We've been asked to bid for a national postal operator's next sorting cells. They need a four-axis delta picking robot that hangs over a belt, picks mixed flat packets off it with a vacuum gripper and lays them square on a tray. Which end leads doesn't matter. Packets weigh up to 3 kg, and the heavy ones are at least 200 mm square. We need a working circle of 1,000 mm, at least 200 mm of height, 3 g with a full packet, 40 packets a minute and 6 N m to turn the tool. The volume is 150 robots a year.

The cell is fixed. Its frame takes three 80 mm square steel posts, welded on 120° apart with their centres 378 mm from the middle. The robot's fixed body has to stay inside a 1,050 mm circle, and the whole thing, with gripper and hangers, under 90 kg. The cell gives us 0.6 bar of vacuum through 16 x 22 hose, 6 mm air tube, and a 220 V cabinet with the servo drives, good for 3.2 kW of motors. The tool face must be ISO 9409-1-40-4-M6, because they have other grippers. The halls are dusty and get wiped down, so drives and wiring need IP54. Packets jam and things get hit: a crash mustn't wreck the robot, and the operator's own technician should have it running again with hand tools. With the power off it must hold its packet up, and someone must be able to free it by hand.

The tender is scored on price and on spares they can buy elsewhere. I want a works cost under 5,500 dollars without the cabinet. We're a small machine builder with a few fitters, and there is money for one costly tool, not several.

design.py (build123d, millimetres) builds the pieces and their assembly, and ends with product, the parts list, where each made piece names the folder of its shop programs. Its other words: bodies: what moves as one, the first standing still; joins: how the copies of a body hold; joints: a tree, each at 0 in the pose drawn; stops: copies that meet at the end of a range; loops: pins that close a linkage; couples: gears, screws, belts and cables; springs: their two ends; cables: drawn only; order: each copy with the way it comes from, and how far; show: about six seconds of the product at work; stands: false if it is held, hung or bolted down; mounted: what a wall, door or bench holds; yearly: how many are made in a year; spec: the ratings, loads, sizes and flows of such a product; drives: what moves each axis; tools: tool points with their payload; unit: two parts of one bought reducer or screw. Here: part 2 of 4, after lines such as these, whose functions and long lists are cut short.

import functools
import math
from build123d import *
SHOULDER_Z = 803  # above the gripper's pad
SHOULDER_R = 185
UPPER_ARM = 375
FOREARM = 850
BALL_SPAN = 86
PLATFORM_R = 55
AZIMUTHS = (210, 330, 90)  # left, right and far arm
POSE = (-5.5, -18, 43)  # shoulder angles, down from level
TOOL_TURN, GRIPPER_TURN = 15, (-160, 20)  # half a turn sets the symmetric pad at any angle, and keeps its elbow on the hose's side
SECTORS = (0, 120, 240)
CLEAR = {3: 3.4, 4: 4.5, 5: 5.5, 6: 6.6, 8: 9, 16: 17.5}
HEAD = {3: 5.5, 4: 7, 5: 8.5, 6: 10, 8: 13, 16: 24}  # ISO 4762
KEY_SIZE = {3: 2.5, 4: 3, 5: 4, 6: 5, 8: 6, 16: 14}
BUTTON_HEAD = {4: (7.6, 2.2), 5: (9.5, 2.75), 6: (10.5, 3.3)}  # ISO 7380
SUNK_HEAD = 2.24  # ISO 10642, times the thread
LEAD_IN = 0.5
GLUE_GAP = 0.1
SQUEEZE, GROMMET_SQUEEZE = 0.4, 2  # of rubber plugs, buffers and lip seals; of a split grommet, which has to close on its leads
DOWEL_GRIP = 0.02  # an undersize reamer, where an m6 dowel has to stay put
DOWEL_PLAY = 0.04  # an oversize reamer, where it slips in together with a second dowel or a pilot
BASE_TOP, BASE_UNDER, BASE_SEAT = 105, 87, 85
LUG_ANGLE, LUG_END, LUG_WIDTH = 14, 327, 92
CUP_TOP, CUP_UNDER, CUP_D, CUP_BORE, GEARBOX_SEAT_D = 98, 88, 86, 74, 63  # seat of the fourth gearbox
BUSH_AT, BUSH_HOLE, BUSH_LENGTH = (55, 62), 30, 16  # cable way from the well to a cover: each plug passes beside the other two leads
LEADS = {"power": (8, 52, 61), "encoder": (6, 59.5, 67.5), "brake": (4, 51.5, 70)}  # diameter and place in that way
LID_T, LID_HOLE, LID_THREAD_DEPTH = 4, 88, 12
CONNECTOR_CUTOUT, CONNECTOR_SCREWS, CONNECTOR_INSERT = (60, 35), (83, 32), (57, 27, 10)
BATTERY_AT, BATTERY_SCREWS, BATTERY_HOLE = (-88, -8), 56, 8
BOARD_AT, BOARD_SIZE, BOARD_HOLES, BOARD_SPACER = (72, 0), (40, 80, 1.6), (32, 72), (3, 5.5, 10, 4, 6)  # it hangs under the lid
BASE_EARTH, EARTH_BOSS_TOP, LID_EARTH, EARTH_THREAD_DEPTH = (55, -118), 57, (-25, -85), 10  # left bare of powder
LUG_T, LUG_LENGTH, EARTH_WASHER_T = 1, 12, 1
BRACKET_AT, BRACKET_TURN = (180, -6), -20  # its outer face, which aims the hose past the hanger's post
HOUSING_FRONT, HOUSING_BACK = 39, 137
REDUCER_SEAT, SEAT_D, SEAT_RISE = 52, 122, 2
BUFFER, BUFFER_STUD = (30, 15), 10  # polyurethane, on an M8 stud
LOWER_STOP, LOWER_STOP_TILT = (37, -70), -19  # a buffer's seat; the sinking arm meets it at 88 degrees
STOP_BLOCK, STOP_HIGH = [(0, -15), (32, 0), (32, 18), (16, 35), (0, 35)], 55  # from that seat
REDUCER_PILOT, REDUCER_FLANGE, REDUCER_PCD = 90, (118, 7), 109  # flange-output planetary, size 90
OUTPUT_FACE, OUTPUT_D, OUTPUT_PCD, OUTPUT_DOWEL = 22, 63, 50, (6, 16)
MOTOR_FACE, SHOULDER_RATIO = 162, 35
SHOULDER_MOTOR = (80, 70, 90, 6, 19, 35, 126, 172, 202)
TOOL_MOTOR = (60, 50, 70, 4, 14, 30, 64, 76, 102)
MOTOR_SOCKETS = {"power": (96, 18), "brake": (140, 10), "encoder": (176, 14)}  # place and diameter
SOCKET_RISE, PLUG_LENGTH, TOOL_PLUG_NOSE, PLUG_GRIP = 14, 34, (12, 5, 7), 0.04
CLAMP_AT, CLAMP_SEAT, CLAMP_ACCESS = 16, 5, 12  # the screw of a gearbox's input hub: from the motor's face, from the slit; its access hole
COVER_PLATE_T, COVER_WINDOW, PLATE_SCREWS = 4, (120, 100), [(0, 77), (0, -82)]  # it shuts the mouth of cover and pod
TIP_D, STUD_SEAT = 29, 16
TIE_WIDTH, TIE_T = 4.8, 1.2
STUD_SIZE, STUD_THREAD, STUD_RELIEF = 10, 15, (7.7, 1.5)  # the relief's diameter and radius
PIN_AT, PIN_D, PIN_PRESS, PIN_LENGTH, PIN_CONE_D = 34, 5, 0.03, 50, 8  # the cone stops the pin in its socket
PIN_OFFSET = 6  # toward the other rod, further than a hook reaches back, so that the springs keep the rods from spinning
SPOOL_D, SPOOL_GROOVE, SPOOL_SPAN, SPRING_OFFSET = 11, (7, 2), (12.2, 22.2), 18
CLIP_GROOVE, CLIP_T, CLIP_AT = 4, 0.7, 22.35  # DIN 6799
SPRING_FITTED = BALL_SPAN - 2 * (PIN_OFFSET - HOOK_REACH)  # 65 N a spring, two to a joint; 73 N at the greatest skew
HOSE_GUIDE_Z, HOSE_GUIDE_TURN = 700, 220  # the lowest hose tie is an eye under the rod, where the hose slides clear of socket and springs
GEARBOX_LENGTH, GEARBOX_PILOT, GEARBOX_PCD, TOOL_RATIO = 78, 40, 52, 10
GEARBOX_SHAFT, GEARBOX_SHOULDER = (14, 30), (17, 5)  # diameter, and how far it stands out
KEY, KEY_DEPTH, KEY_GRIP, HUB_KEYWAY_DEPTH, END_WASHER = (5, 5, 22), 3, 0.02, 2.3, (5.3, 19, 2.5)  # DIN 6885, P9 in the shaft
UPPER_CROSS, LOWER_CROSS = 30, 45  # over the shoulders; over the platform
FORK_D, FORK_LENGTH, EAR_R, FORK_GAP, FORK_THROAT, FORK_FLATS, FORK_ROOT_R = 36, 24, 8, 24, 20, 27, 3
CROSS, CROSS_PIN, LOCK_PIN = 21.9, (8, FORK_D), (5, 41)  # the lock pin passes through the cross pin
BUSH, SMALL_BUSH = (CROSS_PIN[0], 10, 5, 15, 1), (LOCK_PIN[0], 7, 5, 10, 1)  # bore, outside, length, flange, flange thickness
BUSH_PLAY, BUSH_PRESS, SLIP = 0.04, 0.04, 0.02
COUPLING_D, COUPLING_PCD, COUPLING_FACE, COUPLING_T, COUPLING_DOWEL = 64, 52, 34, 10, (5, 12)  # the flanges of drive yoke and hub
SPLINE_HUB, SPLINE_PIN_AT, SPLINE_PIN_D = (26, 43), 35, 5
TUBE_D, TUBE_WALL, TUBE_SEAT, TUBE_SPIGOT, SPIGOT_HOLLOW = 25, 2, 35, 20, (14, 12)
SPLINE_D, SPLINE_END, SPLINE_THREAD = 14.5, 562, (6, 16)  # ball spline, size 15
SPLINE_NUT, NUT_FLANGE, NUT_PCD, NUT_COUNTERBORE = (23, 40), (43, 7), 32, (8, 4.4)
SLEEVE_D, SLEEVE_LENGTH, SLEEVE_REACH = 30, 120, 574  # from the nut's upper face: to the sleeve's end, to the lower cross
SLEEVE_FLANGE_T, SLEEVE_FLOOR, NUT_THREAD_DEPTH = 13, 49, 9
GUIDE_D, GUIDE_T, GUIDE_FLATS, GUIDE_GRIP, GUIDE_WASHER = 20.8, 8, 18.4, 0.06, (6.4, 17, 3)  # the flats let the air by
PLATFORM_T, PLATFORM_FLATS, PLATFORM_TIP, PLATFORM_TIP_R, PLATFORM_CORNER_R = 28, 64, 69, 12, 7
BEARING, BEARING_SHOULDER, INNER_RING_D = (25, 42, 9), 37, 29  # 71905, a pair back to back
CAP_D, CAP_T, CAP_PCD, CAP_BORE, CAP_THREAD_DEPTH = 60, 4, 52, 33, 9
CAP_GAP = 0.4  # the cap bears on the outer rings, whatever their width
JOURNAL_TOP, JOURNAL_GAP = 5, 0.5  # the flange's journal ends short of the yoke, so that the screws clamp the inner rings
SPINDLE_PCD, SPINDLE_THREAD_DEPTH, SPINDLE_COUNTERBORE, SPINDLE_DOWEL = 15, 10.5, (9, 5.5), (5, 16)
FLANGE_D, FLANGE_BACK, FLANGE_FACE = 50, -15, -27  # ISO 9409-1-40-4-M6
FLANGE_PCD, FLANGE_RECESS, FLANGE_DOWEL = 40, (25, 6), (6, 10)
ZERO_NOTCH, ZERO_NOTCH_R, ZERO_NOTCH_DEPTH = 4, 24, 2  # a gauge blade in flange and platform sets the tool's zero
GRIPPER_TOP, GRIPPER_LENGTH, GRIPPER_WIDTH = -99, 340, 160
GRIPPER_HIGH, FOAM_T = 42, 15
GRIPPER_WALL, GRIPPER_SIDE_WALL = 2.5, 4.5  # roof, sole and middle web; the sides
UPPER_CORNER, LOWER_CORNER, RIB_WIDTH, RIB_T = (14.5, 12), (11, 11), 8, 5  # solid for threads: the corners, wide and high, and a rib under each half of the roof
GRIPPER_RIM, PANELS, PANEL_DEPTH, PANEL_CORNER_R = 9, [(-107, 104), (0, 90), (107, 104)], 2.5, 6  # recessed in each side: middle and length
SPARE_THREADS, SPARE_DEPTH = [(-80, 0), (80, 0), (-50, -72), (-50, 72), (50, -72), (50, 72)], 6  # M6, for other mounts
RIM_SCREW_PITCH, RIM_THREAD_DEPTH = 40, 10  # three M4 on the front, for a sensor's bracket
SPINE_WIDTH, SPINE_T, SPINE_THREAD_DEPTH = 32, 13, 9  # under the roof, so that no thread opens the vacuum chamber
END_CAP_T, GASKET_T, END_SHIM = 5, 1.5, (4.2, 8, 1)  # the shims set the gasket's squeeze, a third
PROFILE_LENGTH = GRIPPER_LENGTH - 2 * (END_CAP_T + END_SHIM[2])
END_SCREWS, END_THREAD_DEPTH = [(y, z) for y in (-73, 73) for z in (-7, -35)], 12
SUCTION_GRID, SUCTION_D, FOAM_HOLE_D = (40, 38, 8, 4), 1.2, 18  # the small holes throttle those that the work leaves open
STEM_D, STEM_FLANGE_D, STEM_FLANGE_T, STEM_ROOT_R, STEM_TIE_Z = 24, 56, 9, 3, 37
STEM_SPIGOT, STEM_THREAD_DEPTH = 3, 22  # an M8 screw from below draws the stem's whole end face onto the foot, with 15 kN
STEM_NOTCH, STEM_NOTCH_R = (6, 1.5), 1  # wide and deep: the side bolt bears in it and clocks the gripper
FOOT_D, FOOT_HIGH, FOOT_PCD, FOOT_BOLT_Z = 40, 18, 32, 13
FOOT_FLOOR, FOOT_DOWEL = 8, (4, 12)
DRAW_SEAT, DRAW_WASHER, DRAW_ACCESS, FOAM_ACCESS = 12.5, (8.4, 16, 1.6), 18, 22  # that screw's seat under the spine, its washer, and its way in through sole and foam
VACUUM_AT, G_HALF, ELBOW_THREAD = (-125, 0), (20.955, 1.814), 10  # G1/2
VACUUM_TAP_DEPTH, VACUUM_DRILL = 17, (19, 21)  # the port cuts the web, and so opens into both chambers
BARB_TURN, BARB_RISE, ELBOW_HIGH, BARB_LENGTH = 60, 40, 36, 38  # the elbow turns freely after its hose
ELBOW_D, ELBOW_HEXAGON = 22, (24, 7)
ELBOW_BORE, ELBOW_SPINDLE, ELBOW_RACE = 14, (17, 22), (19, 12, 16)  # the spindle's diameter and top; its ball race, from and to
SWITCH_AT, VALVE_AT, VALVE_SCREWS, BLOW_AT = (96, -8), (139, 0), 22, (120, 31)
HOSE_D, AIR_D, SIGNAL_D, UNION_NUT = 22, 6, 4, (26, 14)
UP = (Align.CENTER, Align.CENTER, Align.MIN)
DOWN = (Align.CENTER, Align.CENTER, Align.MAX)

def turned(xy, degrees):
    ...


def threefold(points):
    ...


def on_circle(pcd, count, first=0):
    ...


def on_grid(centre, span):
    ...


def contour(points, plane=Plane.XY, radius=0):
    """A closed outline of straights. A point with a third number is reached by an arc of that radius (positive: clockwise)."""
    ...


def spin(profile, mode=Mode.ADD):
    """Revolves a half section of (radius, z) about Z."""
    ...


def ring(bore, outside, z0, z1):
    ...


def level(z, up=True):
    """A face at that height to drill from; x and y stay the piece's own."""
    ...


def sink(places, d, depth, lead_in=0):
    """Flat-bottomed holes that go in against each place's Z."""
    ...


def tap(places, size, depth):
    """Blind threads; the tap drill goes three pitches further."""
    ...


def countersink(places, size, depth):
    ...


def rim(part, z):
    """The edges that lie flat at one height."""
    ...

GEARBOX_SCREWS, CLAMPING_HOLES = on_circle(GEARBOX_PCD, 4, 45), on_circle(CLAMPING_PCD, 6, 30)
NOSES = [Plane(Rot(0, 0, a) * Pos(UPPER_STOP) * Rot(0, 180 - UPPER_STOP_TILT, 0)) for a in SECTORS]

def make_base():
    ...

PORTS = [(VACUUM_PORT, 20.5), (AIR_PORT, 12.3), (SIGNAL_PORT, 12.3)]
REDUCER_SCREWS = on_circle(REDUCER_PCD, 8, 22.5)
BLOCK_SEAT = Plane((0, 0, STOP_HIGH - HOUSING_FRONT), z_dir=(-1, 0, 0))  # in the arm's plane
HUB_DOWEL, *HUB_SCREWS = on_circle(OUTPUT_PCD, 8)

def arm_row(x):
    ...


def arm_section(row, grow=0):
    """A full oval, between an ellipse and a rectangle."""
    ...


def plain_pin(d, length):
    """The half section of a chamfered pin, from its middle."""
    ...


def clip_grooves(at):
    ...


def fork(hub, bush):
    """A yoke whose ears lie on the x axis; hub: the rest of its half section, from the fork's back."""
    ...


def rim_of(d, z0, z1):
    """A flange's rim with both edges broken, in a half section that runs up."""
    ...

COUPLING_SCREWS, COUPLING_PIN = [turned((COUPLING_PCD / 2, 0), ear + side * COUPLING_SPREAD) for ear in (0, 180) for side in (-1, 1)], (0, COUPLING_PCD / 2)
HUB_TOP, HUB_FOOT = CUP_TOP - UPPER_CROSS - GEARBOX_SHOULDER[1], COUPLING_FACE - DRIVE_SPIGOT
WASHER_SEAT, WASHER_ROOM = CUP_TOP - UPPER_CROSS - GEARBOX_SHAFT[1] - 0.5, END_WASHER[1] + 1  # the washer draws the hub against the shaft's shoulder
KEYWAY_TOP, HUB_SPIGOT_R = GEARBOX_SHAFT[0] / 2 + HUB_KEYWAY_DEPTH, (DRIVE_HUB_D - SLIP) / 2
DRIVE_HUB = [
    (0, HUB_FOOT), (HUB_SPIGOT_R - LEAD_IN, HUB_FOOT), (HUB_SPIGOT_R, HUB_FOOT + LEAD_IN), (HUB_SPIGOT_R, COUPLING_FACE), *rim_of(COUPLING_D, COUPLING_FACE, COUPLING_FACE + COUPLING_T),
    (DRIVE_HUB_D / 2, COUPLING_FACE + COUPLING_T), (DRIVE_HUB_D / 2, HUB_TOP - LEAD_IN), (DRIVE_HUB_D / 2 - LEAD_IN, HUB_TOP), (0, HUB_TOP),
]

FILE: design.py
def make_drive_hub():
    face = level(COUPLING_FACE, False)
    with BuildPart() as hub:
        spin(DRIVE_HUB)
        sink(level(HUB_TOP)([(0, 0)]), GEARBOX_SHAFT[0], HUB_TOP - HUB_FOOT, LEAD_IN)
        sink(level(HUB_FOOT, False)([(0, 0)]), WASHER_ROOM, WASHER_SEAT - HUB_FOOT)
        extrude(contour(on_grid((KEYWAY_TOP / 2, 0), (KEYWAY_TOP, KEY[0]))), HUB_TOP, mode=Mode.SUBTRACT)
        sink(face(COUPLING_SCREWS), 5, COUPLING_T)
        sink(face([COUPLING_PIN]), COUPLING_DOWEL[0] - DOWEL_GRIP, COUPLING_DOWEL[1] / 2, LEAD_IN)
    return hub.part


PINNED_HUB = [(SPLINE_HUB[0] / 2, FORK_FLATS + 2), (SPLINE_HUB[0] / 2, SPLINE_HUB[1] - LEAD_IN), (SPLINE_HUB[0] / 2 - LEAD_IN, SPLINE_HUB[1]), (0, SPLINE_HUB[1])]
SPLINE_PIN_PLACE = Plane((SPLINE_HUB[0] / 2, 0, SPLINE_PIN_AT), z_dir=(1, 0, 0))


def make_spline_yoke():
    with BuildPart() as yoke:
        add(fork(PINNED_HUB, SMALL_BUSH))
        sink(level(SPLINE_HUB[1])([(0, 0)]), SPLINE_D, SPLINE_HUB[1] - FORK_FLATS, LEAD_IN)
        sink([SPLINE_PIN_PLACE], SPLINE_PIN_D - DOWEL_GRIP, SPLINE_HUB[0], LEAD_IN)
    return yoke.part


SPIGOT_R, SPIGOT_END = (TUBE_D - 2 * TUBE_WALL - GLUE_GAP) / 2, TUBE_SEAT + TUBE_SPIGOT
TUBE_HUB = [(TUBE_D / 2, FORK_FLATS + 2), (TUBE_D / 2, TUBE_SEAT), (SPIGOT_R, TUBE_SEAT), (SPIGOT_R, SPIGOT_END - LEAD_IN), (SPIGOT_R - LEAD_IN, SPIGOT_END), (0, SPIGOT_END)]


def make_tube_yoke():
    with BuildPart() as yoke:
        add(fork(TUBE_HUB, SMALL_BUSH))
        sink(level(SPIGOT_END)([(0, 0)]), *SPIGOT_HOLLOW)  # for the guide's screw, when the closing buffer gives
    return yoke.part


SPINDLE_SEAT, SPINDLE_TIP, PILOT_R = LOWER_CROSS - BEARING[2], LOWER_CROSS - JOURNAL_TOP - JOURNAL_GAP, (BEARING[0] - SLIP) / 2
SPINDLE_HUB = [(INNER_RING_D / 2, FORK_FLATS), (INNER_RING_D / 2, SPINDLE_SEAT), (PILOT_R, SPINDLE_SEAT), (PILOT_R, SPINDLE_TIP - LEAD_IN), (PILOT_R - LEAD_IN, SPINDLE_TIP), (0, SPINDLE_TIP)]
SPINDLE_SCREWS, SPINDLE_PIN = on_circle(SPINDLE_PCD, 3), (-SPINDLE_PCD / 2, 0)


def make_spindle_yoke():
    with BuildPart() as yoke:
        add(fork(SPINDLE_HUB, BUSH))
        tap(level(SPINDLE_TIP)(SPINDLE_SCREWS), 5, SPINDLE_THREAD_DEPTH)
        sink(level(SPINDLE_TIP)([SPINDLE_PIN]), SPINDLE_DOWEL[0] - DOWEL_GRIP, SPINDLE_DOWEL[1] / 2, LEAD_IN)
    return yoke.part


CROSS_BORES = [(Plane.YZ.offset(CROSS / 2), CROSS_PIN[0]), (Plane.XZ.offset(CROSS / 2), LOCK_PIN[0] - SLIP - DOWEL_GRIP)]


def make_cross():
    with BuildPart() as cross:
        Box(CROSS, CROSS, CROSS)
        chamfer(cross.edges().filter_by(Axis.Z), 2)
        for place, d in CROSS_BORES:
            sink([place], d, CROSS, LEAD_IN)
    return cross.part


LOCK_HOLE_PLACE, LOCK_HOLE, LOCK_CLIP_AT = Plane.XZ.offset(CROSS_PIN[0] / 2), LOCK_PIN[0] + 0.1, FORK_D / 2 + 0.2


def make_cross_pin():
    with BuildPart() as pin:
        spin(plain_pin(CROSS_PIN[0] - SLIP, CROSS_PIN[1]))
        sink([LOCK_HOLE_PLACE], LOCK_HOLE, CROSS_PIN[0])
    return pin.part


def make_lock_pin():
    with BuildPart() as pin:
        spin(plain_pin(LOCK_PIN[0] - SLIP, LOCK_PIN[1]))
        clip_grooves(LOCK_CLIP_AT)
    return pin.part


NUT_SCREWS, SLEEVE_NECK = on_circle(NUT_PCD, 4, 45), NUT_FLANGE[1] + SLEEVE_FLANGE_T
SLEEVE_OUTSIDE = [(0, NUT_FLANGE[1]), *rim_of(NUT_FLANGE[0], NUT_FLANGE[1], SLEEVE_NECK), (SLEEVE_D / 2, SLEEVE_NECK), (SLEEVE_D / 2, SLEEVE_LENGTH - 1), (SLEEVE_D / 2 - 1, SLEEVE_LENGTH), (0, SLEEVE_LENGTH)]
BREATHER_PLACE = Plane((SLEEVE_D / 2, 0, (SPLINE_NUT[1] + SLEEVE_FLOOR) / 2), z_dir=(1, 0, 0))


def make_nut_sleeve():
    """With the nut's screws out, spline, buffer and guide draw out through its mouth."""
    mouth = level(NUT_FLANGE[1], False)
    with BuildPart() as sleeve:
        spin(SLEEVE_OUTSIDE)
        sink(mouth([(0, 0)]), SPLINE_NUT[0], SLEEVE_LENGTH, LEAD_IN)
        sink(level(SLEEVE_LENGTH)([(0, 0)]), TUBE_D + GLUE_GAP, SLEEVE_LENGTH - SLEEVE_FLOOR, LEAD_IN)
        tap(mouth(NUT_SCREWS), 4, NUT_THREAD_DEPTH)
        sink([BREATHER_PLACE], 5, SLEEVE_D / 2)
    return sleeve.part


GUIDE_BORE = SPLINE_D - GUIDE_GRIP


def make_spline_guide():
    r = GUIDE_D / 2
    with BuildPart() as guide:
        spin([(0, 0), (r - LEAD_IN, 0), (r, LEAD_IN), (r, GUIDE_T - 1), (r - 1, GUIDE_T), (0, GUIDE_T)])
        sink(level(GUIDE_T)([(0, 0)]), GUIDE_BORE, GUIDE_T)
        with PolarLocations(GUIDE_FLATS / 2 + 2, 3):
            Box(4, GUIDE_D, GUIDE_T, align=UP, mode=Mode.SUBTRACT)
    return guide.part


# ================================================================ platform
CAP_SCREWS = on_circle(CAP_PCD, 3)
STUD_PLACES = [Plane(turned((PLATFORM_R, STUD_SEAT), a), z_dir=turned((0, 1), a)) for a in SECTORS]
HUB_CORNER = (PLATFORM_FLATS / 2 - STUD_SEAT * math.sin(math.radians(60))) / math.cos(math.radians(60))
PLATFORM_OUTLINE = threefold([(HUB_CORNER, -STUD_SEAT), (PLATFORM_TIP, -STUD_SEAT), (PLATFORM_TIP, STUD_SEAT), (HUB_CORNER, STUD_SEAT)])


def platform_plan():
    with BuildSketch() as plan:
        add(contour(PLATFORM_OUTLINE))
        fillet([v for v in plan.vertices() if v.center().length < PLATFORM_R], PLATFORM_CORNER_R)
    return plan.sketch.face()


def zero_notch(azimuth, z, high):
    with BuildSketch(Plane.XY.offset(z)) as notch:
        with PolarLocations(ZERO_NOTCH_R + PLATFORM_FLATS / 4, 1, azimuth):
            SlotCenterToCenter(PLATFORM_FLATS / 2, ZERO_NOTCH)
    extrude(notch.sketch, high, mode=Mode.SUBTRACT)


def make_platform():
    half = PLATFORM_T / 2
    with BuildPart() as platform:
        extrude(platform_plan(), half, both=True)
        fillet([e for z in (-half, half) for e in rim(platform, z) if math.hypot(e.center().X, e.center().Y) > PLATFORM_TIP - 1], PLATFORM_TIP_R)
        sink(level(half)([(0, 0)]), BEARING[1], half + BEARING[2], LEAD_IN)
        sink(level(half)([(0, 0)]), BEARING_SHOULDER, PLATFORM_T)
        tap(level(half)(CAP_SCREWS), 3, CAP_THREAD_DEPTH)
        sink(STUD_PLACES, STUD_SIZE, 2 * STUD_SEAT)
        zero_notch(180, -half, ZERO_NOTCH_DEPTH)
    return platform.part


CAP_Z = PLATFORM_T / 2 + CAP_GAP
CAP_SPIGOT = CAP_Z - BEARING[2]
BEARING_CAP = [(CAP_BORE / 2, CAP_T), (CAP_D / 2 - LEAD_IN, CAP_T), (CAP_D / 2, CAP_T - LEAD_IN), (CAP_D / 2, 0), (BEARING[1] / 2 - 0.05, 0), (BEARING[1] / 2 - 0.05, LEAD_IN - CAP_SPIGOT), (BEARING[1] / 2 - 0.05 - LEAD_IN, -CAP_SPIGOT), (BEARING_SHOULDER / 2, -CAP_SPIGOT), (BEARING_SHOULDER / 2, -2), (CAP_BORE / 2, -2)]


def make_bearing_cap():
    with BuildPart() as cap:
        spin(BEARING_CAP)
        countersink(level(CAP_T)(CAP_SCREWS), 3, CAP_T)
    return cap.part


FLANGE_SCREWS, FLANGE_PIN = on_circle(FLANGE_PCD, 4, 45), (FLANGE_PCD / 2, 0)
FLANGE = [
    (0, FLANGE_FACE), *rim_of(FLANGE_D, FLANGE_FACE, FLANGE_BACK), (INNER_RING_D / 2, FLANGE_BACK), (INNER_RING_D / 2, -BEARING[2]),
    (BEARING[0] / 2, -BEARING[2]), (BEARING[0] / 2, JOURNAL_TOP - LEAD_IN), (BEARING[0] / 2 - LEAD_IN, JOURNAL_TOP), (0, JOURNAL_TOP),
]
RECESS_FLOOR = FLANGE_FACE + FLANGE_RECESS[1]


def make_tool_flange():
    """In one with the spindle's journal; its screws lie below the floor of the recess."""
    face, floor, thick = level(FLANGE_FACE, False), level(RECESS_FLOOR, False), FLANGE_BACK - FLANGE_FACE
    with BuildPart() as flange:
        spin(FLANGE)
        sink(face([(0, 0)]), *FLANGE_RECESS, LEAD_IN)
        sink(floor(SPINDLE_SCREWS), CLEAR[5], JOURNAL_TOP - RECESS_FLOOR)
        sink(floor(SPINDLE_SCREWS), *SPINDLE_COUNTERBORE)
        sink(level(JOURNAL_TOP)([SPINDLE_PIN]), SPINDLE_DOWEL[0] + DOWEL_PLAY, SPINDLE_DOWEL[1] / 2, LEAD_IN)
        sink(face(FLANGE_SCREWS), 6, thick)
        sink(face([FLANGE_PIN]), FLANGE_DOWEL[0], thick)
        zero_notch(270, FLANGE_FACE, thick)
    return flange.part


# ================================================================ gripper
STEM_TIP, STEM_BOLT_Z = (GRIPPER_TOP + z - FLANGE_FACE for z in (FOOT_FLOOR, FOOT_BOLT_Z))
STEM_PILOT_R, STEM_R, STEM_FLAT = FLANGE_RECESS[0] / 2 - SLIP, (STEM_D - SLIP) / 2, STEM_D / 2 - STEM_NOTCH[1]
STEM = [
    (0, STEM_SPIGOT), (STEM_PILOT_R - LEAD_IN, STEM_SPIGOT), (STEM_PILOT_R, STEM_SPIGOT - LEAD_IN), (STEM_PILOT_R, 0), (STEM_FLANGE_D / 2 - LEAD_IN, 0), (STEM_FLANGE_D / 2, -LEAD_IN),
    (STEM_FLANGE_D / 2, LEAD_IN - STEM_FLANGE_T), (STEM_FLANGE_D / 2 - LEAD_IN, -STEM_FLANGE_T), (STEM_R + STEM_ROOT_R, -STEM_FLANGE_T), (STEM_R, -STEM_FLANGE_T - STEM_ROOT_R, -STEM_ROOT_R),
    (STEM_R, STEM_TIP + LEAD_IN), (STEM_R - LEAD_IN, STEM_TIP), (0, STEM_TIP),
]


def make_gripper_stem():
    with BuildPart() as stem:
        spin(STEM)
        notch = contour(on_grid((-STEM_FLAT - STEM_R / 2, STEM_BOLT_Z), (STEM_R, STEM_NOTCH[0])), Plane.XZ, STEM_NOTCH_R)
        extrude(notch, STEM_R, both=True, mode=Mode.SUBTRACT)
        sink(level(0)(FLANGE_SCREWS), CLEAR[6], STEM_FLANGE_T)
        sink(level(0)([FLANGE_PIN]), FLANGE_DOWEL[0] - DOWEL_GRIP, FLANGE_DOWEL[1] / 2, LEAD_IN)
        tap(level(STEM_TIP, False)([(0, 0)]), 8, STEM_THREAD_DEPTH)
    return stem.part


FOOT_SCREWS, FOOT_DOWELS = on_circle(FOOT_PCD, 4, 45), on_circle(FOOT_PCD, 2)
FOOT_BOLT_PLACE = Plane((-FOOT_D / 2, 0, FOOT_BOLT_Z), (0, 0, 1), (-1, 0, 0))


def make_stem_foot():
    r, c, top = FOOT_D / 2, LEAD_IN, level(FOOT_HIGH)
    with BuildPart() as foot:
        spin([(0, 0), (r, 0), (r, FOOT_HIGH - c), (r - c, FOOT_HIGH), (0, FOOT_HIGH)])
        sink(top([(0, 0)]), STEM_D, FOOT_HIGH - FOOT_FLOOR, c)
        sink(top([(0, 0)]), CLEAR[8], FOOT_HIGH)
        sink(top(FOOT_SCREWS), CLEAR[4], FOOT_HIGH)
        sink(level(0, False)(FOOT_DOWELS), FOOT_DOWEL[0] + DOWEL_PLAY, FOOT_DOWEL[1] / 2 + 1, c)
        sink([FOOT_BOLT_PLACE], 5, r)
    return foot.part


SIDE = GRIPPER_WIDTH / 2
GRIPPER_OUTLINE = on_grid((0, -GRIPPER_HIGH / 2), (GRIPPER_WIDTH, GRIPPER_HIGH))


def chamber(side):
    """One of the profile's two voids, as y and z."""
    web, wall, roof, sole = GRIPPER_WALL / 2, SIDE - GRIPPER_SIDE_WALL, -GRIPPER_WALL, GRIPPER_WALL - GRIPPER_HIGH
    (upper, under), (lower, over) = (SIDE - UPPER_CORNER[0], -UPPER_CORNER[1]), (SIDE - LOWER_CORNER[0], LOWER_CORNER[1] - GRIPPER_HIGH)
    near, far, spine = BLOW_AT[1] - RIB_WIDTH / 2, BLOW_AT[1] + RIB_WIDTH / 2, SPINE_WIDTH / 2
    outline = [
        (web, sole), (lower, sole), (lower, over), (wall, over + 2), (wall, under - 2), (upper, under), (upper, roof),
        (far + 1, roof), (far, -RIB_T), (near, -RIB_T), (near - 1, roof), (spine + 3, roof), (spine, -SPINE_T), (web, -SPINE_T),
    ]
    return [(side * y, z) for y, z in outline[::side]]


GRIPPER_ROOMS = [chamber(side) for side in (1, -1)]
SUCTION_HOLES = [((i - (SUCTION_GRID[2] - 1) / 2) * SUCTION_GRID[0], (j - (SUCTION_GRID[3] - 1) / 2) * SUCTION_GRID[1]) for i in range(SUCTION_GRID[2]) for j in range(SUCTION_GRID[3])]
END_THREADS = [Plane((side * PROFILE_LENGTH / 2, y, z), z_dir=(side, 0, 0)) for side in (-1, 1) for y, z in END_SCREWS]
VALVE_HOLES = [(VALVE_AT[0] + side * VALVE_SCREWS / 2, VALVE_AT[1]) for side in (-1, 1)]
RIM_THREADS = [Plane((k * RIM_SCREW_PITCH, -SIDE, -GRIPPER_RIM / 2), z_dir=(0, -1, 0)) for k in (-1, 0, 1)]
PANEL_HIGH = GRIPPER_HIGH - 2 * GRIPPER_RIM


def make_gripper_body():
    half = PROFILE_LENGTH / 2
    with BuildPart() as body:
        extrude(contour(GRIPPER_OUTLINE, Plane.YZ), half, both=True)
        for room in GRIPPER_ROOMS:
            extrude(contour(room, Plane.YZ), half, both=True, mode=Mode.SUBTRACT)
        for side in (-1, 1):
            for x, length in PANELS:
                panel = contour(on_grid((x, -GRIPPER_HIGH / 2), (length, PANEL_HIGH)), Plane.XZ.offset(side * SIDE), PANEL_CORNER_R)
                extrude(panel, -side * PANEL_DEPTH, mode=Mode.SUBTRACT)
        top, sole = level(0), level(-GRIPPER_HIGH, False)
        tap(top(SPARE_THREADS), 6, SPARE_DEPTH)
        tap(RIM_THREADS, 4, RIM_THREAD_DEPTH)
        sink(top(FOOT_DOWELS), FOOT_DOWEL[0] - DOWEL_GRIP, FOOT_DOWEL[1] / 2, LEAD_IN)
        tap(top(FOOT_SCREWS), 4, SPINE_THREAD_DEPTH)
        tap(top(VALVE_HOLES), 3, SPINE_THREAD_DEPTH)
        sink(top([SWITCH_AT, BLOW_AT]), 5, SPINE_T)
        sink(top([VACUUM_AT]), G_HALF[0], VACUUM_TAP_DEPTH)
        sink(top([VACUUM_AT]), *VACUUM_DRILL)
        sink(top([(0, 0)]), CLEAR[8], SPINE_T)
        sink(sole([(0, 0)]), DRAW_ACCESS, GRIPPER_HIGH - DRAW_SEAT)
        sink(sole(SUCTION_HOLES), SUCTION_D, GRIPPER_WALL)
        tap(END_THREADS, 4, END_THREAD_DEPTH)
    return body.part


GASKET_HOLE = END_SHIM[1] + 0.4


def end_plate(thickness, hole):
    """x across the gripper, y up."""
    with BuildPart() as plate:
        extrude(contour(on_grid((0, -GRIPPER_HIGH / 2), (GRIPPER_WIDTH, GRIPPER_HIGH)), radius=2), thickness)
        sink(level(thickness)(END_SCREWS), hole, thickness)
    return plate.part


def make_end_cap():
    return end_plate(END_CAP_T, CLEAR[4])


def make_end_gasket():
    return end_plate(GASKET_T, GASKET_HOLE)


def make_foam_pad():
    with BuildPart() as pad:
        extrude(contour(on_grid((0, 0), (PROFILE_LENGTH + 10, GRIPPER_WIDTH)), radius=6), FOAM_T)
        sink(level(FOAM_T)(SUCTION_HOLES), FOAM_HOLE_D, FOAM_T)
        sink(level(FOAM_T)([(0, 0)]), FOAM_ACCESS, FOAM_T)
    return pad.part


# ================================================================ bought: fasteners
def hexagon(flats, z0, z1, mode=Mode.ADD):
    extrude(contour(on_circle(flats / math.cos(math.radians(30)), 6), Plane.XY.offset(z0)), z1 - z0, mode=mode)


def shank(size, length):
    return [(0, -length), (size / 2 - 0.5, -length), (size / 2, 0.5 - length)]


@functools.cache
def cap_screw(size, length):
    r = HEAD[size] / 2
    with BuildPart() as screw:
        spin([*shank(size, length), (size / 2, 0), (r, 0), (r, 0.9 * size), (r - 0.1 * size, size), (0, size)])
        hexagon(KEY_SIZE[size], 0.45 * size, size, Mode.SUBTRACT)
    return screw.part


@functools.cache
def button_screw(size, length):
    d, high = BUTTON_HEAD[size]
    with BuildPart() as screw:
        spin([*shank(size, length), (size / 2, 0), (d / 2, 0), (d / 2, 0.4), (0.42 * size, high, -size), (0, high)])
        hexagon(KEY_SIZE[size - 1], 0.3 * high, high, Mode.SUBTRACT)
    return screw.part


@functools.cache
def sunk_screw(size, length):
    r = SUNK_HEAD * size / 2
    with BuildPart() as screw:
        spin([*shank(size, length), (size / 2, size / 2 - r), (r, 0), (0, 0)])
        hexagon(0.62 * size, -0.4 * size, 0, Mode.SUBTRACT)
    return screw.part


def hex_spacer(size, flats, length, male, female):
    with BuildPart() as spacer:
        spin([*shank(size, male), (size / 2, 0), (0, 0)])
        hexagon(flats, 0, length)
        sink(level(length)([(0, 0)]), size, female)
    return spacer.part


def stop_buffer():
    r, high = BUFFER[0] / 2, BUFFER[1]
    with BuildPart() as buffer:
        spin([*shank(8, BUFFER_STUD), (4, 0), (r, 0), (r, high - 2), (r - 2, high, -2), (0, high)])
    return buffer.part


def lock_nut(size, flats, high, overall):
    with BuildPart() as part:
        add(nut(size, flats, high))
        spin([(size / 2, high), (0.47 * flats, high), (0.4 * flats, overall), (size / 2, overall)])
    return part.part


def ring_lug():
    """A crimped ring terminal; its barrel points along +x."""
    with BuildPart() as lug:
        Cylinder(4, LUG_T, align=UP)
        extrude(contour(on_grid((LUG_LENGTH / 2, 0), (LUG_LENGTH, 4))), LUG_T)
        extrude(contour(on_grid((LUG_LENGTH - 3, 0), (6, 4))), 4)
        sink(level(LUG_T)([(0, 0)]), 4.3, LUG_T)
    return lug.part


@functools.cache
def nut(size, flats, high):
    with BuildPart() as part:
        hexagon(flats, 0, high)
        sink(level(high)([(0, 0)]), size, high)
    return part.part


@functools.cache
def tube(bore, outside, length):
    with BuildPart() as part:
        ring(bore, outside, 0, length)
    return part.part


@functools.cache
def dowel(d, length):
    with BuildPart() as pin:
        spin([(0, 0), (0.4 * d, 0), (d / 2, 0.1 * d), (d / 2, length - 0.1 * d), (0.4 * d, length), (0, length)])
    return pin.part


def e_clip():
    with BuildPart() as clip:
        ring(CLIP_GROOVE, 9, 0, CLIP_T)
        extrude(contour([(0, -1.7), (5, -2.6), (5, 2.6), (0, 1.7)]), CLIP_T, mode=Mode.SUBTRACT)
    return clip.part


def parallel_key(width, high, length):
    with BuildPart() as key:
        with BuildSketch():
            SlotOverall(length, width)
        extrude(amount=high)
    return key.part


def eye_bolt():
    """DIN 580 M8."""
    with BuildPart() as bolt:
        spin([*shank(8, 13), (4, 0), (10, 0), (10, 2), (7, 6), (0, 6)])
        with Locations(Plane((0, 0, 18), z_dir=(0, 1, 0))):
            Torus(14, 4)
    return bolt.part


def flanged_bush(pin, d, length, flange, t):
    bore, r = (pin + BUSH_PLAY) / 2, (d + BUSH_PRESS) / 2
    with BuildPart() as bush:
        spin([(bore, -t), (flange / 2, -t), (flange / 2, 0), (r, 0), (r, length - LEAD_IN), (r - 0.3, length), (bore, length)])
    return bush.part


def cable_bush():
    r, nose = (BUSH_HOLE + GROMMET_SQUEEZE) / 2, GROMMET_SQUEEZE / 2 + LEAD_IN
    with BuildPart() as bush:
        spin([(0, 1), (BUSH_HOLE / 2 + 2, 1), (BUSH_HOLE / 2 + 2, 0), (r, 0), (r, nose - BUSH_LENGTH), (r - nose, -BUSH_LENGTH), (0, -BUSH_LENGTH)])
        for d, x, z in LEADS.values():
            sink(level(1)([(x - BUSH_AT[0], BUSH_AT[1] - z)]), d, BUSH_LENGTH + 1)
    return bush.part


def breather():
    with BuildPart() as plug:
        spin([*shank(5, 3), (2.5, 0), (0, 0)])
        hexagon(8, 0, 3)
    return plug.part


def blanking_plug(hole):
    r = (hole + SQUEEZE) / 2
    with BuildPart() as plug:
        spin([(0, 1), (r - 2, 1), (r, 0), (r, -4), (r - 1, -5), (r - 2, -5), (r - 2, -1), (0, -1)])
    return plug.part


def sealing_plug(hole):
    """A vacuum behind it draws its flange tight."""
    r, flange = (hole + 2 * SQUEEZE) / 2, hole / 2 + 1.5
    with BuildPart() as plug:
        spin([(0, 1.5), (flange, 1.5), (flange, 0), (r, 0), (r, -5), (r - 1, -6), (r - 2.5, -6), (r - 2.5, -1), (0, -1)])
    return plug.part


# ================================================================ bought: reducers and motors, z from the output toward the encoder
RUN = 0.05  # between the parts of a unit that turn in each other


def motor_screws(motor):
    return on_circle(motor[2], 4, 45)


def square(side, z0, z1):
    """A motor's square frame, with its corners cut."""
    h, c = side / 2, side / 14
    extrude(contour([turned(p, a) for a in range(0, 360, 90) for p in ((h, h - c), (h - c, h))], Plane.XY.offset(z0)), z1 - z0)


def clamp_place(motor, face, out):
    """On the axis of the input hub's screw, so far from the slit."""
    return Plane((motor[4] / 2 + 5, -out, face - CLAMP_AT), (1, 0, 0), (0, -1, 0))


def motor_seat(motor, face):
    """The adapter of a gearbox: the motor's pilot, its threads and the access to the clamp screw."""
    square(motor[0], face - motor[5] - 5, face)
    sink(level(face)([(0, 0)]), motor[1], 4, LEAD_IN)
    sink(level(face)([(0, 0)]), motor[4] + 26, motor[5] + 5)
    sink(level(face)(motor_screws(motor)), motor[3], 16)
    sink([clamp_place(motor, face, motor[0] / 2)], CLAMP_ACCESS, motor[0] / 2)


def sun_shaft(motor, face, start):
    """A gearbox's input: the sun on its shaft, and the slit hub that clamps the motor's shaft."""
    hub, top = motor[4] / 2 + 10, face - 6
    with BuildPart() as shaft:
        spin([(0, start), (6, start), (6, face - motor[5] - 4), (hub - 4, face - motor[5] - 4), (hub - 4, top - 18), (hub, top - 18), (hub, top), (0, top)])
        sink(level(top)([(0, 0)]), motor[4], motor[5] - 5, LEAD_IN)
        with Locations((hub / 2, 0, top)):
            Box(hub + 2, 1.5, 18, align=DOWN, mode=Mode.SUBTRACT)
        for d, depth in ((HEAD[5] + 1, hub - CLAMP_SEAT), (CLEAR[5], hub), (5, 2 * hub)):
            sink([clamp_place(motor, face, hub)], d, depth)
    return shaft.part


def planets(stages, ring_d):
    """Three planets a stage between the sun and the ring gear, on pins in the carrier."""
    r, orbit = (ring_d / 2 - 6) / 2 - 0.3, (ring_d / 2 + 6) / 2
    for z0, z1 in stages:
        with Locations(*level(z0)(on_circle(2 * orbit, 3, 30))):
            Cylinder(r, z1 - z0, align=UP)
        with Locations(*level(z0 - 3)(on_circle(2 * orbit, 3, 30))):
            Cylinder(r / 2.5, z1 - z0 + 5, align=UP)
        ring(13, ring_d - 8, z1 + 1, z1 + 4)


def reducer_case():
    seat, (flange, t) = REDUCER_SEAT, REDUCER_FLANGE
    with BuildPart() as case:
        spin([(40, 28), (44, 28), (44.5, 41), (REDUCER_PILOT / 2, 42), (REDUCER_PILOT / 2, seat), (flange / 2, seat), (flange / 2, seat + t), (47.5, seat + t), (47.5, 69), (45, 69), (45, 126), (22.5, 126), (22.5, 121), (36, 121), (36, 68), (40, 68)])
        sink(level(seat + t)(REDUCER_SCREWS), CLEAR[5], t)
        motor_seat(SHOULDER_MOTOR, MOTOR_FACE)
    return case.part

def reducer_output():
    r = OUTPUT_D / 2
    with BuildPart() as output:
        spin([(0, OUTPUT_FACE), (r - LEAD_IN, OUTPUT_FACE), (r, OUTPUT_FACE + LEAD_IN), (r, 40), (27.5, 40), (27.5, 68), (32, 68), (32, 74), (0, 74)])
        planets([(75, 94), (99, 114)], 72)
        sink(level(OUTPUT_FACE, False)(HUB_SCREWS), 6, 14)
        sink(level(OUTPUT_FACE, False)([HUB_DOWEL]), OUTPUT_DOWEL[0] - DOWEL_GRIP, OUTPUT_DOWEL[1] / 2, LEAD_IN)
    return output.part


@functools.cache
def ball_bearing(bore, outside, width):
    mid, ball = (bore + outside) / 4, (outside - bore) / 7
    with BuildPart() as bearing:
        ring(bore + RUN, outside, 0, width)
        for z in (0, width - 1.5):
            spin([(mid - ball * 0.7, z), (mid + ball * 0.7, z), (mid + ball * 0.7, z + 1.5), (mid - ball * 0.7, z + 1.5)], Mode.SUBTRACT)
    return bearing.part


def lip_seal():
    lip = OUTPUT_D / 2 - SQUEEZE
    with BuildPart() as seal:
        spin([(40, 0), (40, 8), (38, 8), (38, 2), (35, 2), (34, 7), (lip, 6), (33, 0)])
    return seal.part


def gearbox_case():
    with BuildPart() as case:
        spin([(13, -3), (GEARBOX_PILOT / 2, -3), (GEARBOX_PILOT / 2, 0), (30, 0), (30, 46), (20, 46), (20, 42), (24, 42), (24, 18), (13, 18)])
        ring(GEARBOX_SHOULDER[0] + RUN, 26, -3, 18)
        sink(level(0, False)(GEARBOX_SCREWS), 5, 11)
        motor_seat(TOOL_MOTOR, GEARBOX_LENGTH)
    return case.part


KEY_PLACE = Plane((GEARBOX_SHAFT[0] / 2 - KEY_DEPTH, 0, -(GEARBOX_SHAFT[1] + GEARBOX_SHOULDER[1]) / 2), (0, 0, 1), (1, 0, 0))


def gearbox_output():
    (d, length), (collar, out) = GEARBOX_SHAFT, GEARBOX_SHOULDER
    with BuildPart() as output:
        spin([*shank(d, length), (d / 2, -out), (collar / 2, -out), (collar / 2, 18 + RUN), (20, 18 + RUN), (20, 22), (0, 22)])
        planets([(23, 36)], 48)
        sink(level(-length, False)([(0, 0)]), 5, 12)
        with Locations(KEY_PLACE):
            add(parallel_key(KEY[0] - KEY_GRIP, *KEY[1:]), mode=Mode.SUBTRACT)
    return output.part


def motor_inside(motor):
    """Bore of the frame; bore, outside and width of the front and of the rear bearing."""
    big = motor[0] > 60
    return motor[0] - 8, (20, 47, 14) if big else (15, 32, 9), (15, 35, 11) if big else (10, 26, 8)


def motor_frame(motor):
    side, pilot, _, screw, shaft, _, stator, brake, length = motor
    bore, front, rear = motor_inside(motor)
    with BuildPart() as frame:
        square(side, 0, brake)
        square(side - 4, brake, length)
        ring(shaft + 4, pilot, -3, 0)
        sink(level(brake)(motor_screws(motor)), HEAD[screw] + 3, brake - 10)
        sink(level(length)(motor_screws(motor)), HEAD[screw] + 3, length - brake)
        sink(level(10)(motor_screws(motor)), CLEAR[screw], 10)
        inside = [(0, 0), (shaft / 2 + 2, 0), (shaft / 2 + 2, 2), (front[1] / 2, 2), (front[1] / 2, 2 + front[2]), (bore / 2, 2 + front[2]), (bore / 2, stator), (rear[1] / 2, stator), (rear[1] / 2, stator + rear[2])]
        spin([*inside, (bore / 2 - 4, stator + rear[2]), (bore / 2 - 4, length - 3), (0, length - 3)], Mode.SUBTRACT)
        if side > 60:
            for z, d in MOTOR_SOCKETS.values():
                with Locations(Plane((side / 2 - 2, 0, z), z_dir=(1, 0, 0))):
                    Box(d + 6, d + 6, 5, align=UP)
                    Cylinder(d / 2, SOCKET_RISE + 2, align=UP)
        else:
            with Locations(*[(0, way * (side / 2 + 2.5), length - 22) for way in (-1, 1)]):
                Box(16, 11, 16)
            with Locations(*[(0, way * (side / 2 + 4.5), length - 30) for way in (-1, 1)]):
                Box(*TOOL_PLUG_NOSE, align=UP, mode=Mode.SUBTRACT)
    return frame.part


def motor_stator(motor):
    bore, front, _ = motor_inside(motor)
    z0, z1, gap, r = front[2] + 4, motor[6] - 2, 0.28 * bore + 0.5, bore / 2
    with BuildPart() as stator:
        spin([(gap, z0 + 8), (gap + 2, z0 + 8), (gap + 2, z0), (r - 3, z0), (r - 3, z0 + 8), (r, z0 + 8), (r, z1 - 8), (r - 3, z1 - 8), (r - 3, z1), (gap + 2, z1), (gap + 2, z1 - 8), (gap, z1 - 8)])
    return stator.part


def motor_rotor(motor):
    bore, front, rear = motor_inside(motor)
    shaft, out, stator, length = motor[4], motor[5], motor[6], motor[8]
    z0, r = 2 + front[2] + RUN, 0.28 * bore
    with BuildPart() as rotor:
        spin([
            *shank(shaft, out), (shaft / 2, 1), (front[0] / 2, 1), (front[0] / 2, z0), (front[0] / 2 + 2, z0), (front[0] / 2 + 2, z0 + 10), (r, z0 + 10), (r, stator - 10),
            (rear[0] / 2 + 2, stator - 10), (rear[0] / 2 + 2, stator - RUN), (rear[0] / 2, stator - RUN), (rear[0] / 2, length - 24), (4.5, length - 24), (4.5, length - 8), (0, length - 8),
        ])
    return rotor.part


def motor_brake():
    """Spring-applied: coil, armature and friction disc."""
    bore, _, rear = motor_inside(SHOULDER_MOTOR)
    r, hole = bore / 2 - 4, rear[0] / 2 + 1
    with BuildPart() as brake:
        spin([(hole, 0), (r, 0), (r, 20), (r - 2, 20), (r - 2, 25), (r - 7, 25), (r - 7, 28), (r - 2, 28), (r - 2, 32), (hole, 32)])
    return brake.part


def motor_encoder(motor):
    r = motor_inside(motor)[0] / 2 - 4
    with BuildPart() as encoder:
        spin([(5, 0), (r, 0), (r, 2), (18, 2), (18, 16), (0, 16), (0, 14), (5, 14)])
    return encoder.part


@functools.cache
def motor_plug(d):
    """A keyed circular plug with its coupling ring; z from the socket's face."""
    r = d / 2
    with BuildPart() as plug:
        spin([(r, -8), (r + 2, -8), (r + 2, 6), (r, 6), (r, 20), (r - 3, PLUG_LENGTH), (0, PLUG_LENGTH), (0, 0), (r, 0)])
    return plug.part


def tool_motor_plug():
    with BuildPart() as plug:
        Box(14, 8, 14, align=DOWN)
        Box(TOOL_PLUG_NOSE[0] + PLUG_GRIP, TOOL_PLUG_NOSE[1] + PLUG_GRIP, TOOL_PLUG_NOSE[2], align=UP)
    return plug.part


BALL_TRACKS = on_circle(SPLINE_D, 3, 90)


def spline_shaft():
    with BuildPart() as shaft:
        spin([(0, FORK_FLATS), *rim_of(SPLINE_D, FORK_FLATS, SPLINE_END), (0, SPLINE_END)])
        sink(level(SPLINE_END)(BALL_TRACKS), 3, SPLINE_END - SPLINE_HUB[1])
        sink(level(SPLINE_END)([(0, 0)]), *SPLINE_THREAD)
        sink([SPLINE_PIN_PLACE], SPLINE_PIN_D - DOWEL_GRIP, SPLINE_HUB[0])
    return shaft.part


def spline_nut():
    (d, length), (flange, t) = SPLINE_NUT, NUT_FLANGE
    with BuildPart() as part:
        ring(SPLINE_D + 2 * RUN, d - SLIP, 0, length)
        ring(SPLINE_D + 2 * RUN, flange, 0, t)
        with Locations(*BALL_TRACKS):
            Cylinder(1.5 - RUN, length, align=UP)
        sink(level(0, False)(NUT_SCREWS), CLEAR[4], t)
        sink(level(0, False)(NUT_SCREWS), *NUT_COUNTERBORE)
        sink([Plane((flange / 2, 0, t / 2), z_dir=(1, 0, 0))], 2, 8)  # for grease
    return part.part


# ================================================================ bought: electrics and pneumatics
def connector_base():
    """Bulkhead housing 10 B with its insert and locking lever."""
    with BuildPart() as base:
        extrude(contour(on_grid((0, 0), (93, 43)), radius=5), 4)
        extrude(contour(on_grid((0, 0), (73, 43)), radius=4), 28)
        Box(CONNECTOR_CUTOUT[0] - 3, CONNECTOR_CUTOUT[1] - 3, 10, align=DOWN)
        with Locations((0, 0, 28)):
            Box(*CONNECTOR_INSERT, align=UP)
        with Locations((0, 22.5, 20), (0, -22.5, 20)):
            Box(50, 2, 12)
        sink(level(4)(on_grid((0, 0), CONNECTOR_SCREWS)), CLEAR[4], 4)
    return base.part


def connector_hood():
    with BuildPart() as hood:
        extrude(contour(on_grid((0, 0), (73, 43)), radius=4), 50, taper=2)
        fillet(rim(hood, 50), 2)
        Box(*CONNECTOR_INSERT, align=UP, mode=Mode.SUBTRACT)
        hexagon(27, 50, 55)
        spin([(0, 55), (12, 55), (12, 66), (8, 74), (0, 74)])
    return hood.part


def push_button():
    """It lies sunk in a guard ring."""
    with BuildPart() as button:
        spin([(0, -24), (4.5, -24), (4.5, -14), (6, -14), (6, 0), (10, 0), (10, 8), (8.5, 8), (8.5, 2), (4.5, 2), (4.5, 4), (0, 4)])
    return button.part


def battery_box():
    with BuildPart() as box:
        Box(22, BATTERY_SCREWS + 12, 4, align=UP)
        extrude(contour(on_grid((0, 0), (22, BATTERY_SCREWS - 10)), radius=3), 21)
        fillet(rim(box, 21), 2)
        sink(level(4)([(0, side * BATTERY_SCREWS / 2) for side in (-1, 1)]), CLEAR[4], 4)
        Cylinder(BATTERY_HOLE / 2 - LEAD_IN, LID_T, align=DOWN)  # its neck takes the lead through the lid
    return box.part


def bulkhead(thread, flats, nose, length, bore):
    """z = 0 on the bracket's outer face; the thread and the user's side lie below."""
    with BuildPart() as part:
        spin([(0, -16 - length / 2), (nose / 2 - 1, -16 - length / 2), (nose / 2 - 1, -16), (thread / 2, -16), (thread / 2, 0), (nose / 2, 2), (nose / 2, length - 2), (nose / 2 - 1, length), (0, length)])
        hexagon(flats, 0, 5)
        if bore > AIR_D:
            ring(bore, UNION_NUT[0], length - UNION_NUT[1], length)
        if bore:
            sink(level(length)([(0, 0)]), bore, 3 * length)
    return part.part


BARB_WAY = Vector(1, 0, 0).rotate(Axis.Y, -BARB_RISE)


def elbow_spindle():
    """The fixed part of the rotary elbow."""
    (flats, high), (d, top), (race, z0, z1) = ELBOW_HEXAGON, ELBOW_SPINDLE, ELBOW_RACE
    with BuildPart() as spindle:
        ring(ELBOW_BORE, G_HALF[0], -ELBOW_THREAD, 0)
        hexagon(flats, 0, high)
        ring(ELBOW_BORE, d, high, top)
        ring(ELBOW_BORE, race, z0, z1)
        sink(level(high)([(0, 0)]), ELBOW_BORE, high)
    return spindle.part


def hose_elbow():
    (d, top), (race, z0, z1), foot = ELBOW_SPINDLE, ELBOW_RACE, ELBOW_HEXAGON[1] + LEAD_IN
    with BuildPart() as elbow:
        spin([(0, foot), (ELBOW_D / 2, foot), (ELBOW_D / 2, ELBOW_HIGH), (0, ELBOW_HIGH)])
        with Locations(Plane((0, 0, ELBOW_HIGH), z_dir=BARB_WAY)):
            Sphere(14)
            Cylinder(HOSE_D / 2, BARB_LENGTH, align=UP)
            with Locations((0, 0, BARB_LENGTH)):
                Cylinder(UNION_NUT[0] / 2, UNION_NUT[1], align=DOWN)
            Sphere(8, mode=Mode.SUBTRACT)
            Cylinder(ELBOW_BORE / 2, BARB_LENGTH, align=UP, mode=Mode.SUBTRACT)
        sink(level(ELBOW_HIGH)([(0, 0)]), ELBOW_BORE, ELBOW_HIGH)
        sink(level(top + RUN)([(0, 0)]), d + RUN, top)
        sink(level(z1 + RUN)([(0, 0)]), race + RUN, z1 - z0 + 2 * RUN)
    return elbow.part


def vacuum_switch():
    with BuildPart() as switch:
        spin([*shank(5, 5), (2.5, 0), (0, 0)])
        hexagon(12, 0, 6)
        with Locations((0, 0, 6)):
            Box(30, 26, 30, align=UP)
        fillet(switch.edges().filter_by(Axis.Y).filter_by(lambda e: e.length > 20), 2)
        with Locations((0, -13, 24)):
            Box(23, 2, 15, mode=Mode.SUBTRACT)
        with Locations((-8, -13, 11), (0, -13, 11), (8, -13, 11)):
            Box(5, 2, 3)
    return switch.part


def blow_off_valve():
    with BuildPart() as valve:
        Box(34, 18, 22, align=UP)
        with Locations((-5, 14, 0)):
            Box(42, 12, 28, align=UP)
        with Locations(Plane((17, 0, 14), z_dir=(1, 0, 0)), Plane((0, 20, 12), z_dir=(0, 1, 0))):
            Cylinder(5.5, 12, align=UP)
        with Locations((24, 0, 14)):
            Cylinder(5, 18, align=UP)
        sink(level(22)([(side * VALVE_SCREWS / 2, 0) for side in (-1, 1)]), CLEAR[3], 22)
    return valve.part


def push_in_fitting():
    with BuildPart() as fitting:
        spin([*shank(5, 5), (2.5, 0), (5, 0), (5, 16), (4, 16), (4, 18), (5.5, 18), (5.5, 20), (0, 20)])
        hexagon(10, 0, 6)
    return fitting.part


def band(circles):
    """A cable tie round circles of (x, y, diameter), with its head."""
    with BuildPart() as tie:
        for grow, mode in ((TIE_T, Mode.ADD), (0, Mode.SUBTRACT)):
            (x0, y0, d0), (x1, y1, d1) = circles
            along, r0, r1 = math.atan2(y1 - y0, x1 - x0), d0 / 2 + grow, d1 / 2 + grow
            spread = math.acos((r0 - r1) / math.hypot(x1 - x0, y1 - y0))
            at = lambda x, y, r, a: (x + r * math.cos(along + a), y + r * math.sin(along + a))
            outline = [(*at(x0, y0, r0, -spread), -r0), at(x1, y1, r1, -spread), (*at(x1, y1, r1, 0), -r1), (*at(x1, y1, r1, spread), -r1), at(x0, y0, r0, spread), (*at(x0, y0, r0, math.pi), -r0)]
            extrude(contour(outline), TIE_WIDTH / 2, both=True, mode=mode)
            if grow:
                with Locations(Plane((*at(x1, y1, r1 + 1, 0), 0), (math.cos(along), math.sin(along), 0))):
                    Box(5, 6, TIE_WIDTH + 2)
    return tie.part


HOSE_ON_SOCKET, HOSE_ON_ROD, AIR_ON_ROD, SIGNAL_ON_ROD = (-14, 19), (-19, 11), (0, 13.5), (0, 19)
STEM_TIE_TURN = 60  # behind the stem, toward the rod that the lines come down
AIR_ON_STEM, SIGNAL_ON_STEM, LINES_ON_STEM = (15.5, 2.5), (15.5, -3), (15.5, 0, 12)
TUBES_ON_ARM = (8, 13)  # a tie's loop: over the arm's back, and its bore


def arm_tie(x):
    """A tie round the far arm, with a loop for the air tube and the signal lead."""
    over, bore = TUBES_ON_ARM
    ends = [arm_row(x + side * TIE_WIDTH / 2) for side in (-1, 1)]
    with BuildPart() as tie:
        loft([arm_section(row, 0.3 + TIE_T) for row in ends])
        with Locations(Plane((x, arm_row(x)[2] + over, 0), z_dir=(1, 0, 0))):
            Cylinder(bore / 2 + TIE_T, TIE_WIDTH - 0.4)
            Cylinder(bore / 2, 2 * TIE_WIDTH, mode=Mode.SUBTRACT)
        loft([arm_section(arm_row(x + side * TIE_WIDTH), 0.3) for side in (-1, 1)], mode=Mode.SUBTRACT)
    return tie.part


def frame(origin, x, z):
    return Plane(origin, x, z).location


def point(place, *xyz):
    return (place * Pos(*xyz)).position


def way(place, *xyz):
    return (point(place, *xyz) - place.position).normalized()


def meeting_point(a, b, c):
    """The lower of the two points that lie a forearm's length from a, b and c."""
    u, v = b - a, c - a
    n = u.cross(v)
    centre = (n.cross(u) * v.dot(v) + v.cross(n) * u.dot(u)) / (2 * n.dot(n))
    down = n.normalized() * (-1 if n.Z > 0 else 1)
    return a + centre + down * math.sqrt(FOREARM**2 - centre.dot(centre))


SECTOR = [Pos(0, 0, SHOULDER_Z) * Rot(0, 0, a) for a in AZIMUTHS]
BASE = SECTOR[2]
DRIVE = [s * frame((SHOULDER_R, 0, 0), (-1, 0, 0), (0, 1, 0)) for s in SECTOR]
MOTOR = [d * Pos(0, 0, MOTOR_FACE) for d in DRIVE]
ARM = [s * Pos(SHOULDER_R, 0, 0) * Rot(0, a, 0) * Rot(90, 0, 0) for s, a in zip(SECTOR, POSE)]
OUTPUT = [a * Rot(180, 0, 0) for a in ARM]
CENTRE = meeting_point(*(point(a, UPPER_ARM, 0, 0) - way(s, 1, 0, 0) * PLATFORM_R for a, s in zip(ARM, SECTOR)))
LUG = [Pos(CENTRE) * Rot(0, 0, a) for a in AZIMUTHS]
PLATFORM = LUG[2]
PAIRS = [(k, side) for k in range(3) for side in (1, -1)]
ELBOW_BALL = [ARM[k] * frame((UPPER_ARM, 0, -side * BALL_SPAN / 2), (1, 0, 0), (0, 0, -side)) for k, side in PAIRS]
PLATFORM_BALL = [LUG[k] * frame((PLATFORM_R, side * BALL_SPAN / 2, 0), (0, 0, 1), (0, side, 0)) for k, side in PAIRS]


def rod_frame(top, bottom):
    along, inward = (bottom.position - top.position).normalized(), way(top, 0, 0, -1)
    return frame(top.position, inward - along * along.dot(inward), along)


ROD = [rod_frame(*balls) for balls in zip(ELBOW_BALL, PLATFORM_BALL)]
ROD_END = [end for rod in ROD for end in (rod, rod * Pos(0, 0, FOREARM) * Rot(180, 0, 0))]
SPOOL = [end * frame((PIN_OFFSET, 0, PIN_AT), (0, 0, 1), (0, side, 0)) for end in ROD_END for side in (1, -1)]
SPRING_ENDS = [(k, point(ROD[2 * k], PIN_OFFSET, y, z), point(ROD[2 * k + 1], PIN_OFFSET, -y, z)) for k in range(3) for z in (PIN_AT, FOREARM - PIN_AT) for y in (SPRING_OFFSET, -SPRING_OFFSET)]
SPRING = [frame((a + b) / 2 - (b - a).normalized() * SPRING_FITTED / 2, way(ROD[2 * k], 0, 1, 0).cross(b - a), b - a) for k, a, b in SPRING_ENDS]

TOOL = Pos(CENTRE) * Rot(0, 0, TOOL_TURN)
DRIVE_YOKE = Pos(0, 0, SHOULDER_Z + UPPER_CROSS) * Rot(0, 0, TOOL_TURN)
SPINDLE = TOOL * Pos(0, 0, LOWER_CROSS) * Rot(180, 0, 0)
SHAFT_LENGTH = (SPINDLE.position - DRIVE_YOKE.position).length
SHAFT_WAY, OUTER_PINS = (SPINDLE.position - DRIVE_YOKE.position).normalized(), way(TOOL, 1, 0, 0)
INNER_PINS = SHAFT_WAY.cross(OUTER_PINS).normalized()
SPLINE = frame(DRIVE_YOKE.position, INNER_PINS, SHAFT_WAY)
TUBE_YOKE = frame(SPINDLE.position, INNER_PINS, -SHAFT_WAY)
SLEEVE = SPLINE * Pos(0, 0, SHAFT_LENGTH - SLEEVE_REACH)
CROSSES = [frame(yoke.position, OUTER_PINS, OUTER_PINS.cross(INNER_PINS)) for yoke in (DRIVE_YOKE, SPINDLE)]
EARS = [yoke * frame((0, 0, 0), (0, 0, 1), (side, 0, 0)) for yoke in (DRIVE_YOKE, SPLINE, TUBE_YOKE, SPINDLE) for side in (1, -1)]
LOCK_ENDS = [cross * frame((0, 0, 0), (1, 0, 0), (0, side, 0)) for cross in CROSSES for side in (1, -1)]
GEARBOX = BASE * Pos(0, 0, CUP_TOP)
GEARBOX_OUTPUT = Pos(GEARBOX.position) * Rot(0, 0, TOOL_TURN)
BLOCK = [d * Pos(*LOWER_STOP, HOUSING_FRONT - STOP_HIGH) * Rot(0, 0, LOWER_STOP_TILT) for d in DRIVE]
BUFFERS = [place for s, block in zip(SECTOR, BLOCK) for place in (s * NOSES[0].location, block * BLOCK_SEAT.location)]
TOOL_DRIVE = GEARBOX * Pos(0, 0, GEARBOX_LENGTH)
LID_TOP = BASE * Pos(0, 0, BASE_TOP + LID_T)
HANGER = [s * Rot(0, 0, LUG_ANGLE) * Pos(0, 0, BASE_TOP) for s in SECTOR]
GRIPPER = TOOL * Pos(0, 0, GRIPPER_TOP)
GRIPPER_END = [GRIPPER * frame((side * PROFILE_LENGTH / 2, 0, 0), (0, side, 0), (side, 0, 0)) for side in (1, -1)]
ELBOW = GRIPPER * Pos(*VACUUM_AT) * Rot(0, 0, BARB_TURN)
HOSE_GUIDE = ROD[4] * Pos(0, 0, HOSE_GUIDE_Z) * Rot(0, 0, HOSE_GUIDE_TURN)
BRACKET = BASE * Pos(*BRACKET_AT, BASE_TOP) * Rot(0, 0, BRACKET_TURN)
PORT = [BRACKET * frame((0, y, z), (0, 0, 1), (1, 0, 0)) for (y, z), _ in PORTS]
MOTOR_PLUG = {name: [m * frame((SHOULDER_MOTOR[0] / 2 + SOCKET_RISE, 0, z), (0, 0, 1), (1, 0, 0)) for m in MOTOR] for name, (z, _) in MOTOR_SOCKETS.items()}
TOOL_PLUG = [TOOL_DRIVE * Pos(0, side * (TOOL_MOTOR[0] / 2 + 4.5), TOOL_MOTOR[8] - 30) for side in (-1, 1)]
ACCESS = [at * clamp_place(motor, face, motor[0] / 2).location for at, motor, face in (*((d, SHOULDER_MOTOR, MOTOR_FACE) for d in DRIVE), (GEARBOX, TOOL_MOTOR, GEARBOX_LENGTH))]
FLIP = Rot(180, 0, 0)
EARTHS = [BASE * Pos(*BASE_EARTH, EARTH_BOSS_TOP) * Rot(0, 0, 160), BASE * Pos(*LID_EARTH, BASE_TOP) * FLIP]
BOARD = BASE * Pos(*BOARD_AT, BASE_TOP - BOARD_SPACER[2]) * FLIP
CABLE_BUSHES = [s * Pos(BUSH_AT[0], HOUSING_BACK + COVER_PLATE_T, BUSH_AT[1]) * Rot(-90, 0, 0) for s in SECTOR]


def spots(places, points, z, up=True):
    return [place * Pos(x, y, z) * (Location() if up else FLIP) for place in places for x, y in points]


def copies(places, piece):
    return [place * piece for place in places]


def lifted(places, z):
    return [place * Pos(0, 0, z) for place in places]


if __name__ == "__main__":
    big, small = SHOULDER_MOTOR, TOOL_MOTOR
    assembly = Compound(children=[
        BASE * make_base(),  # Base-1
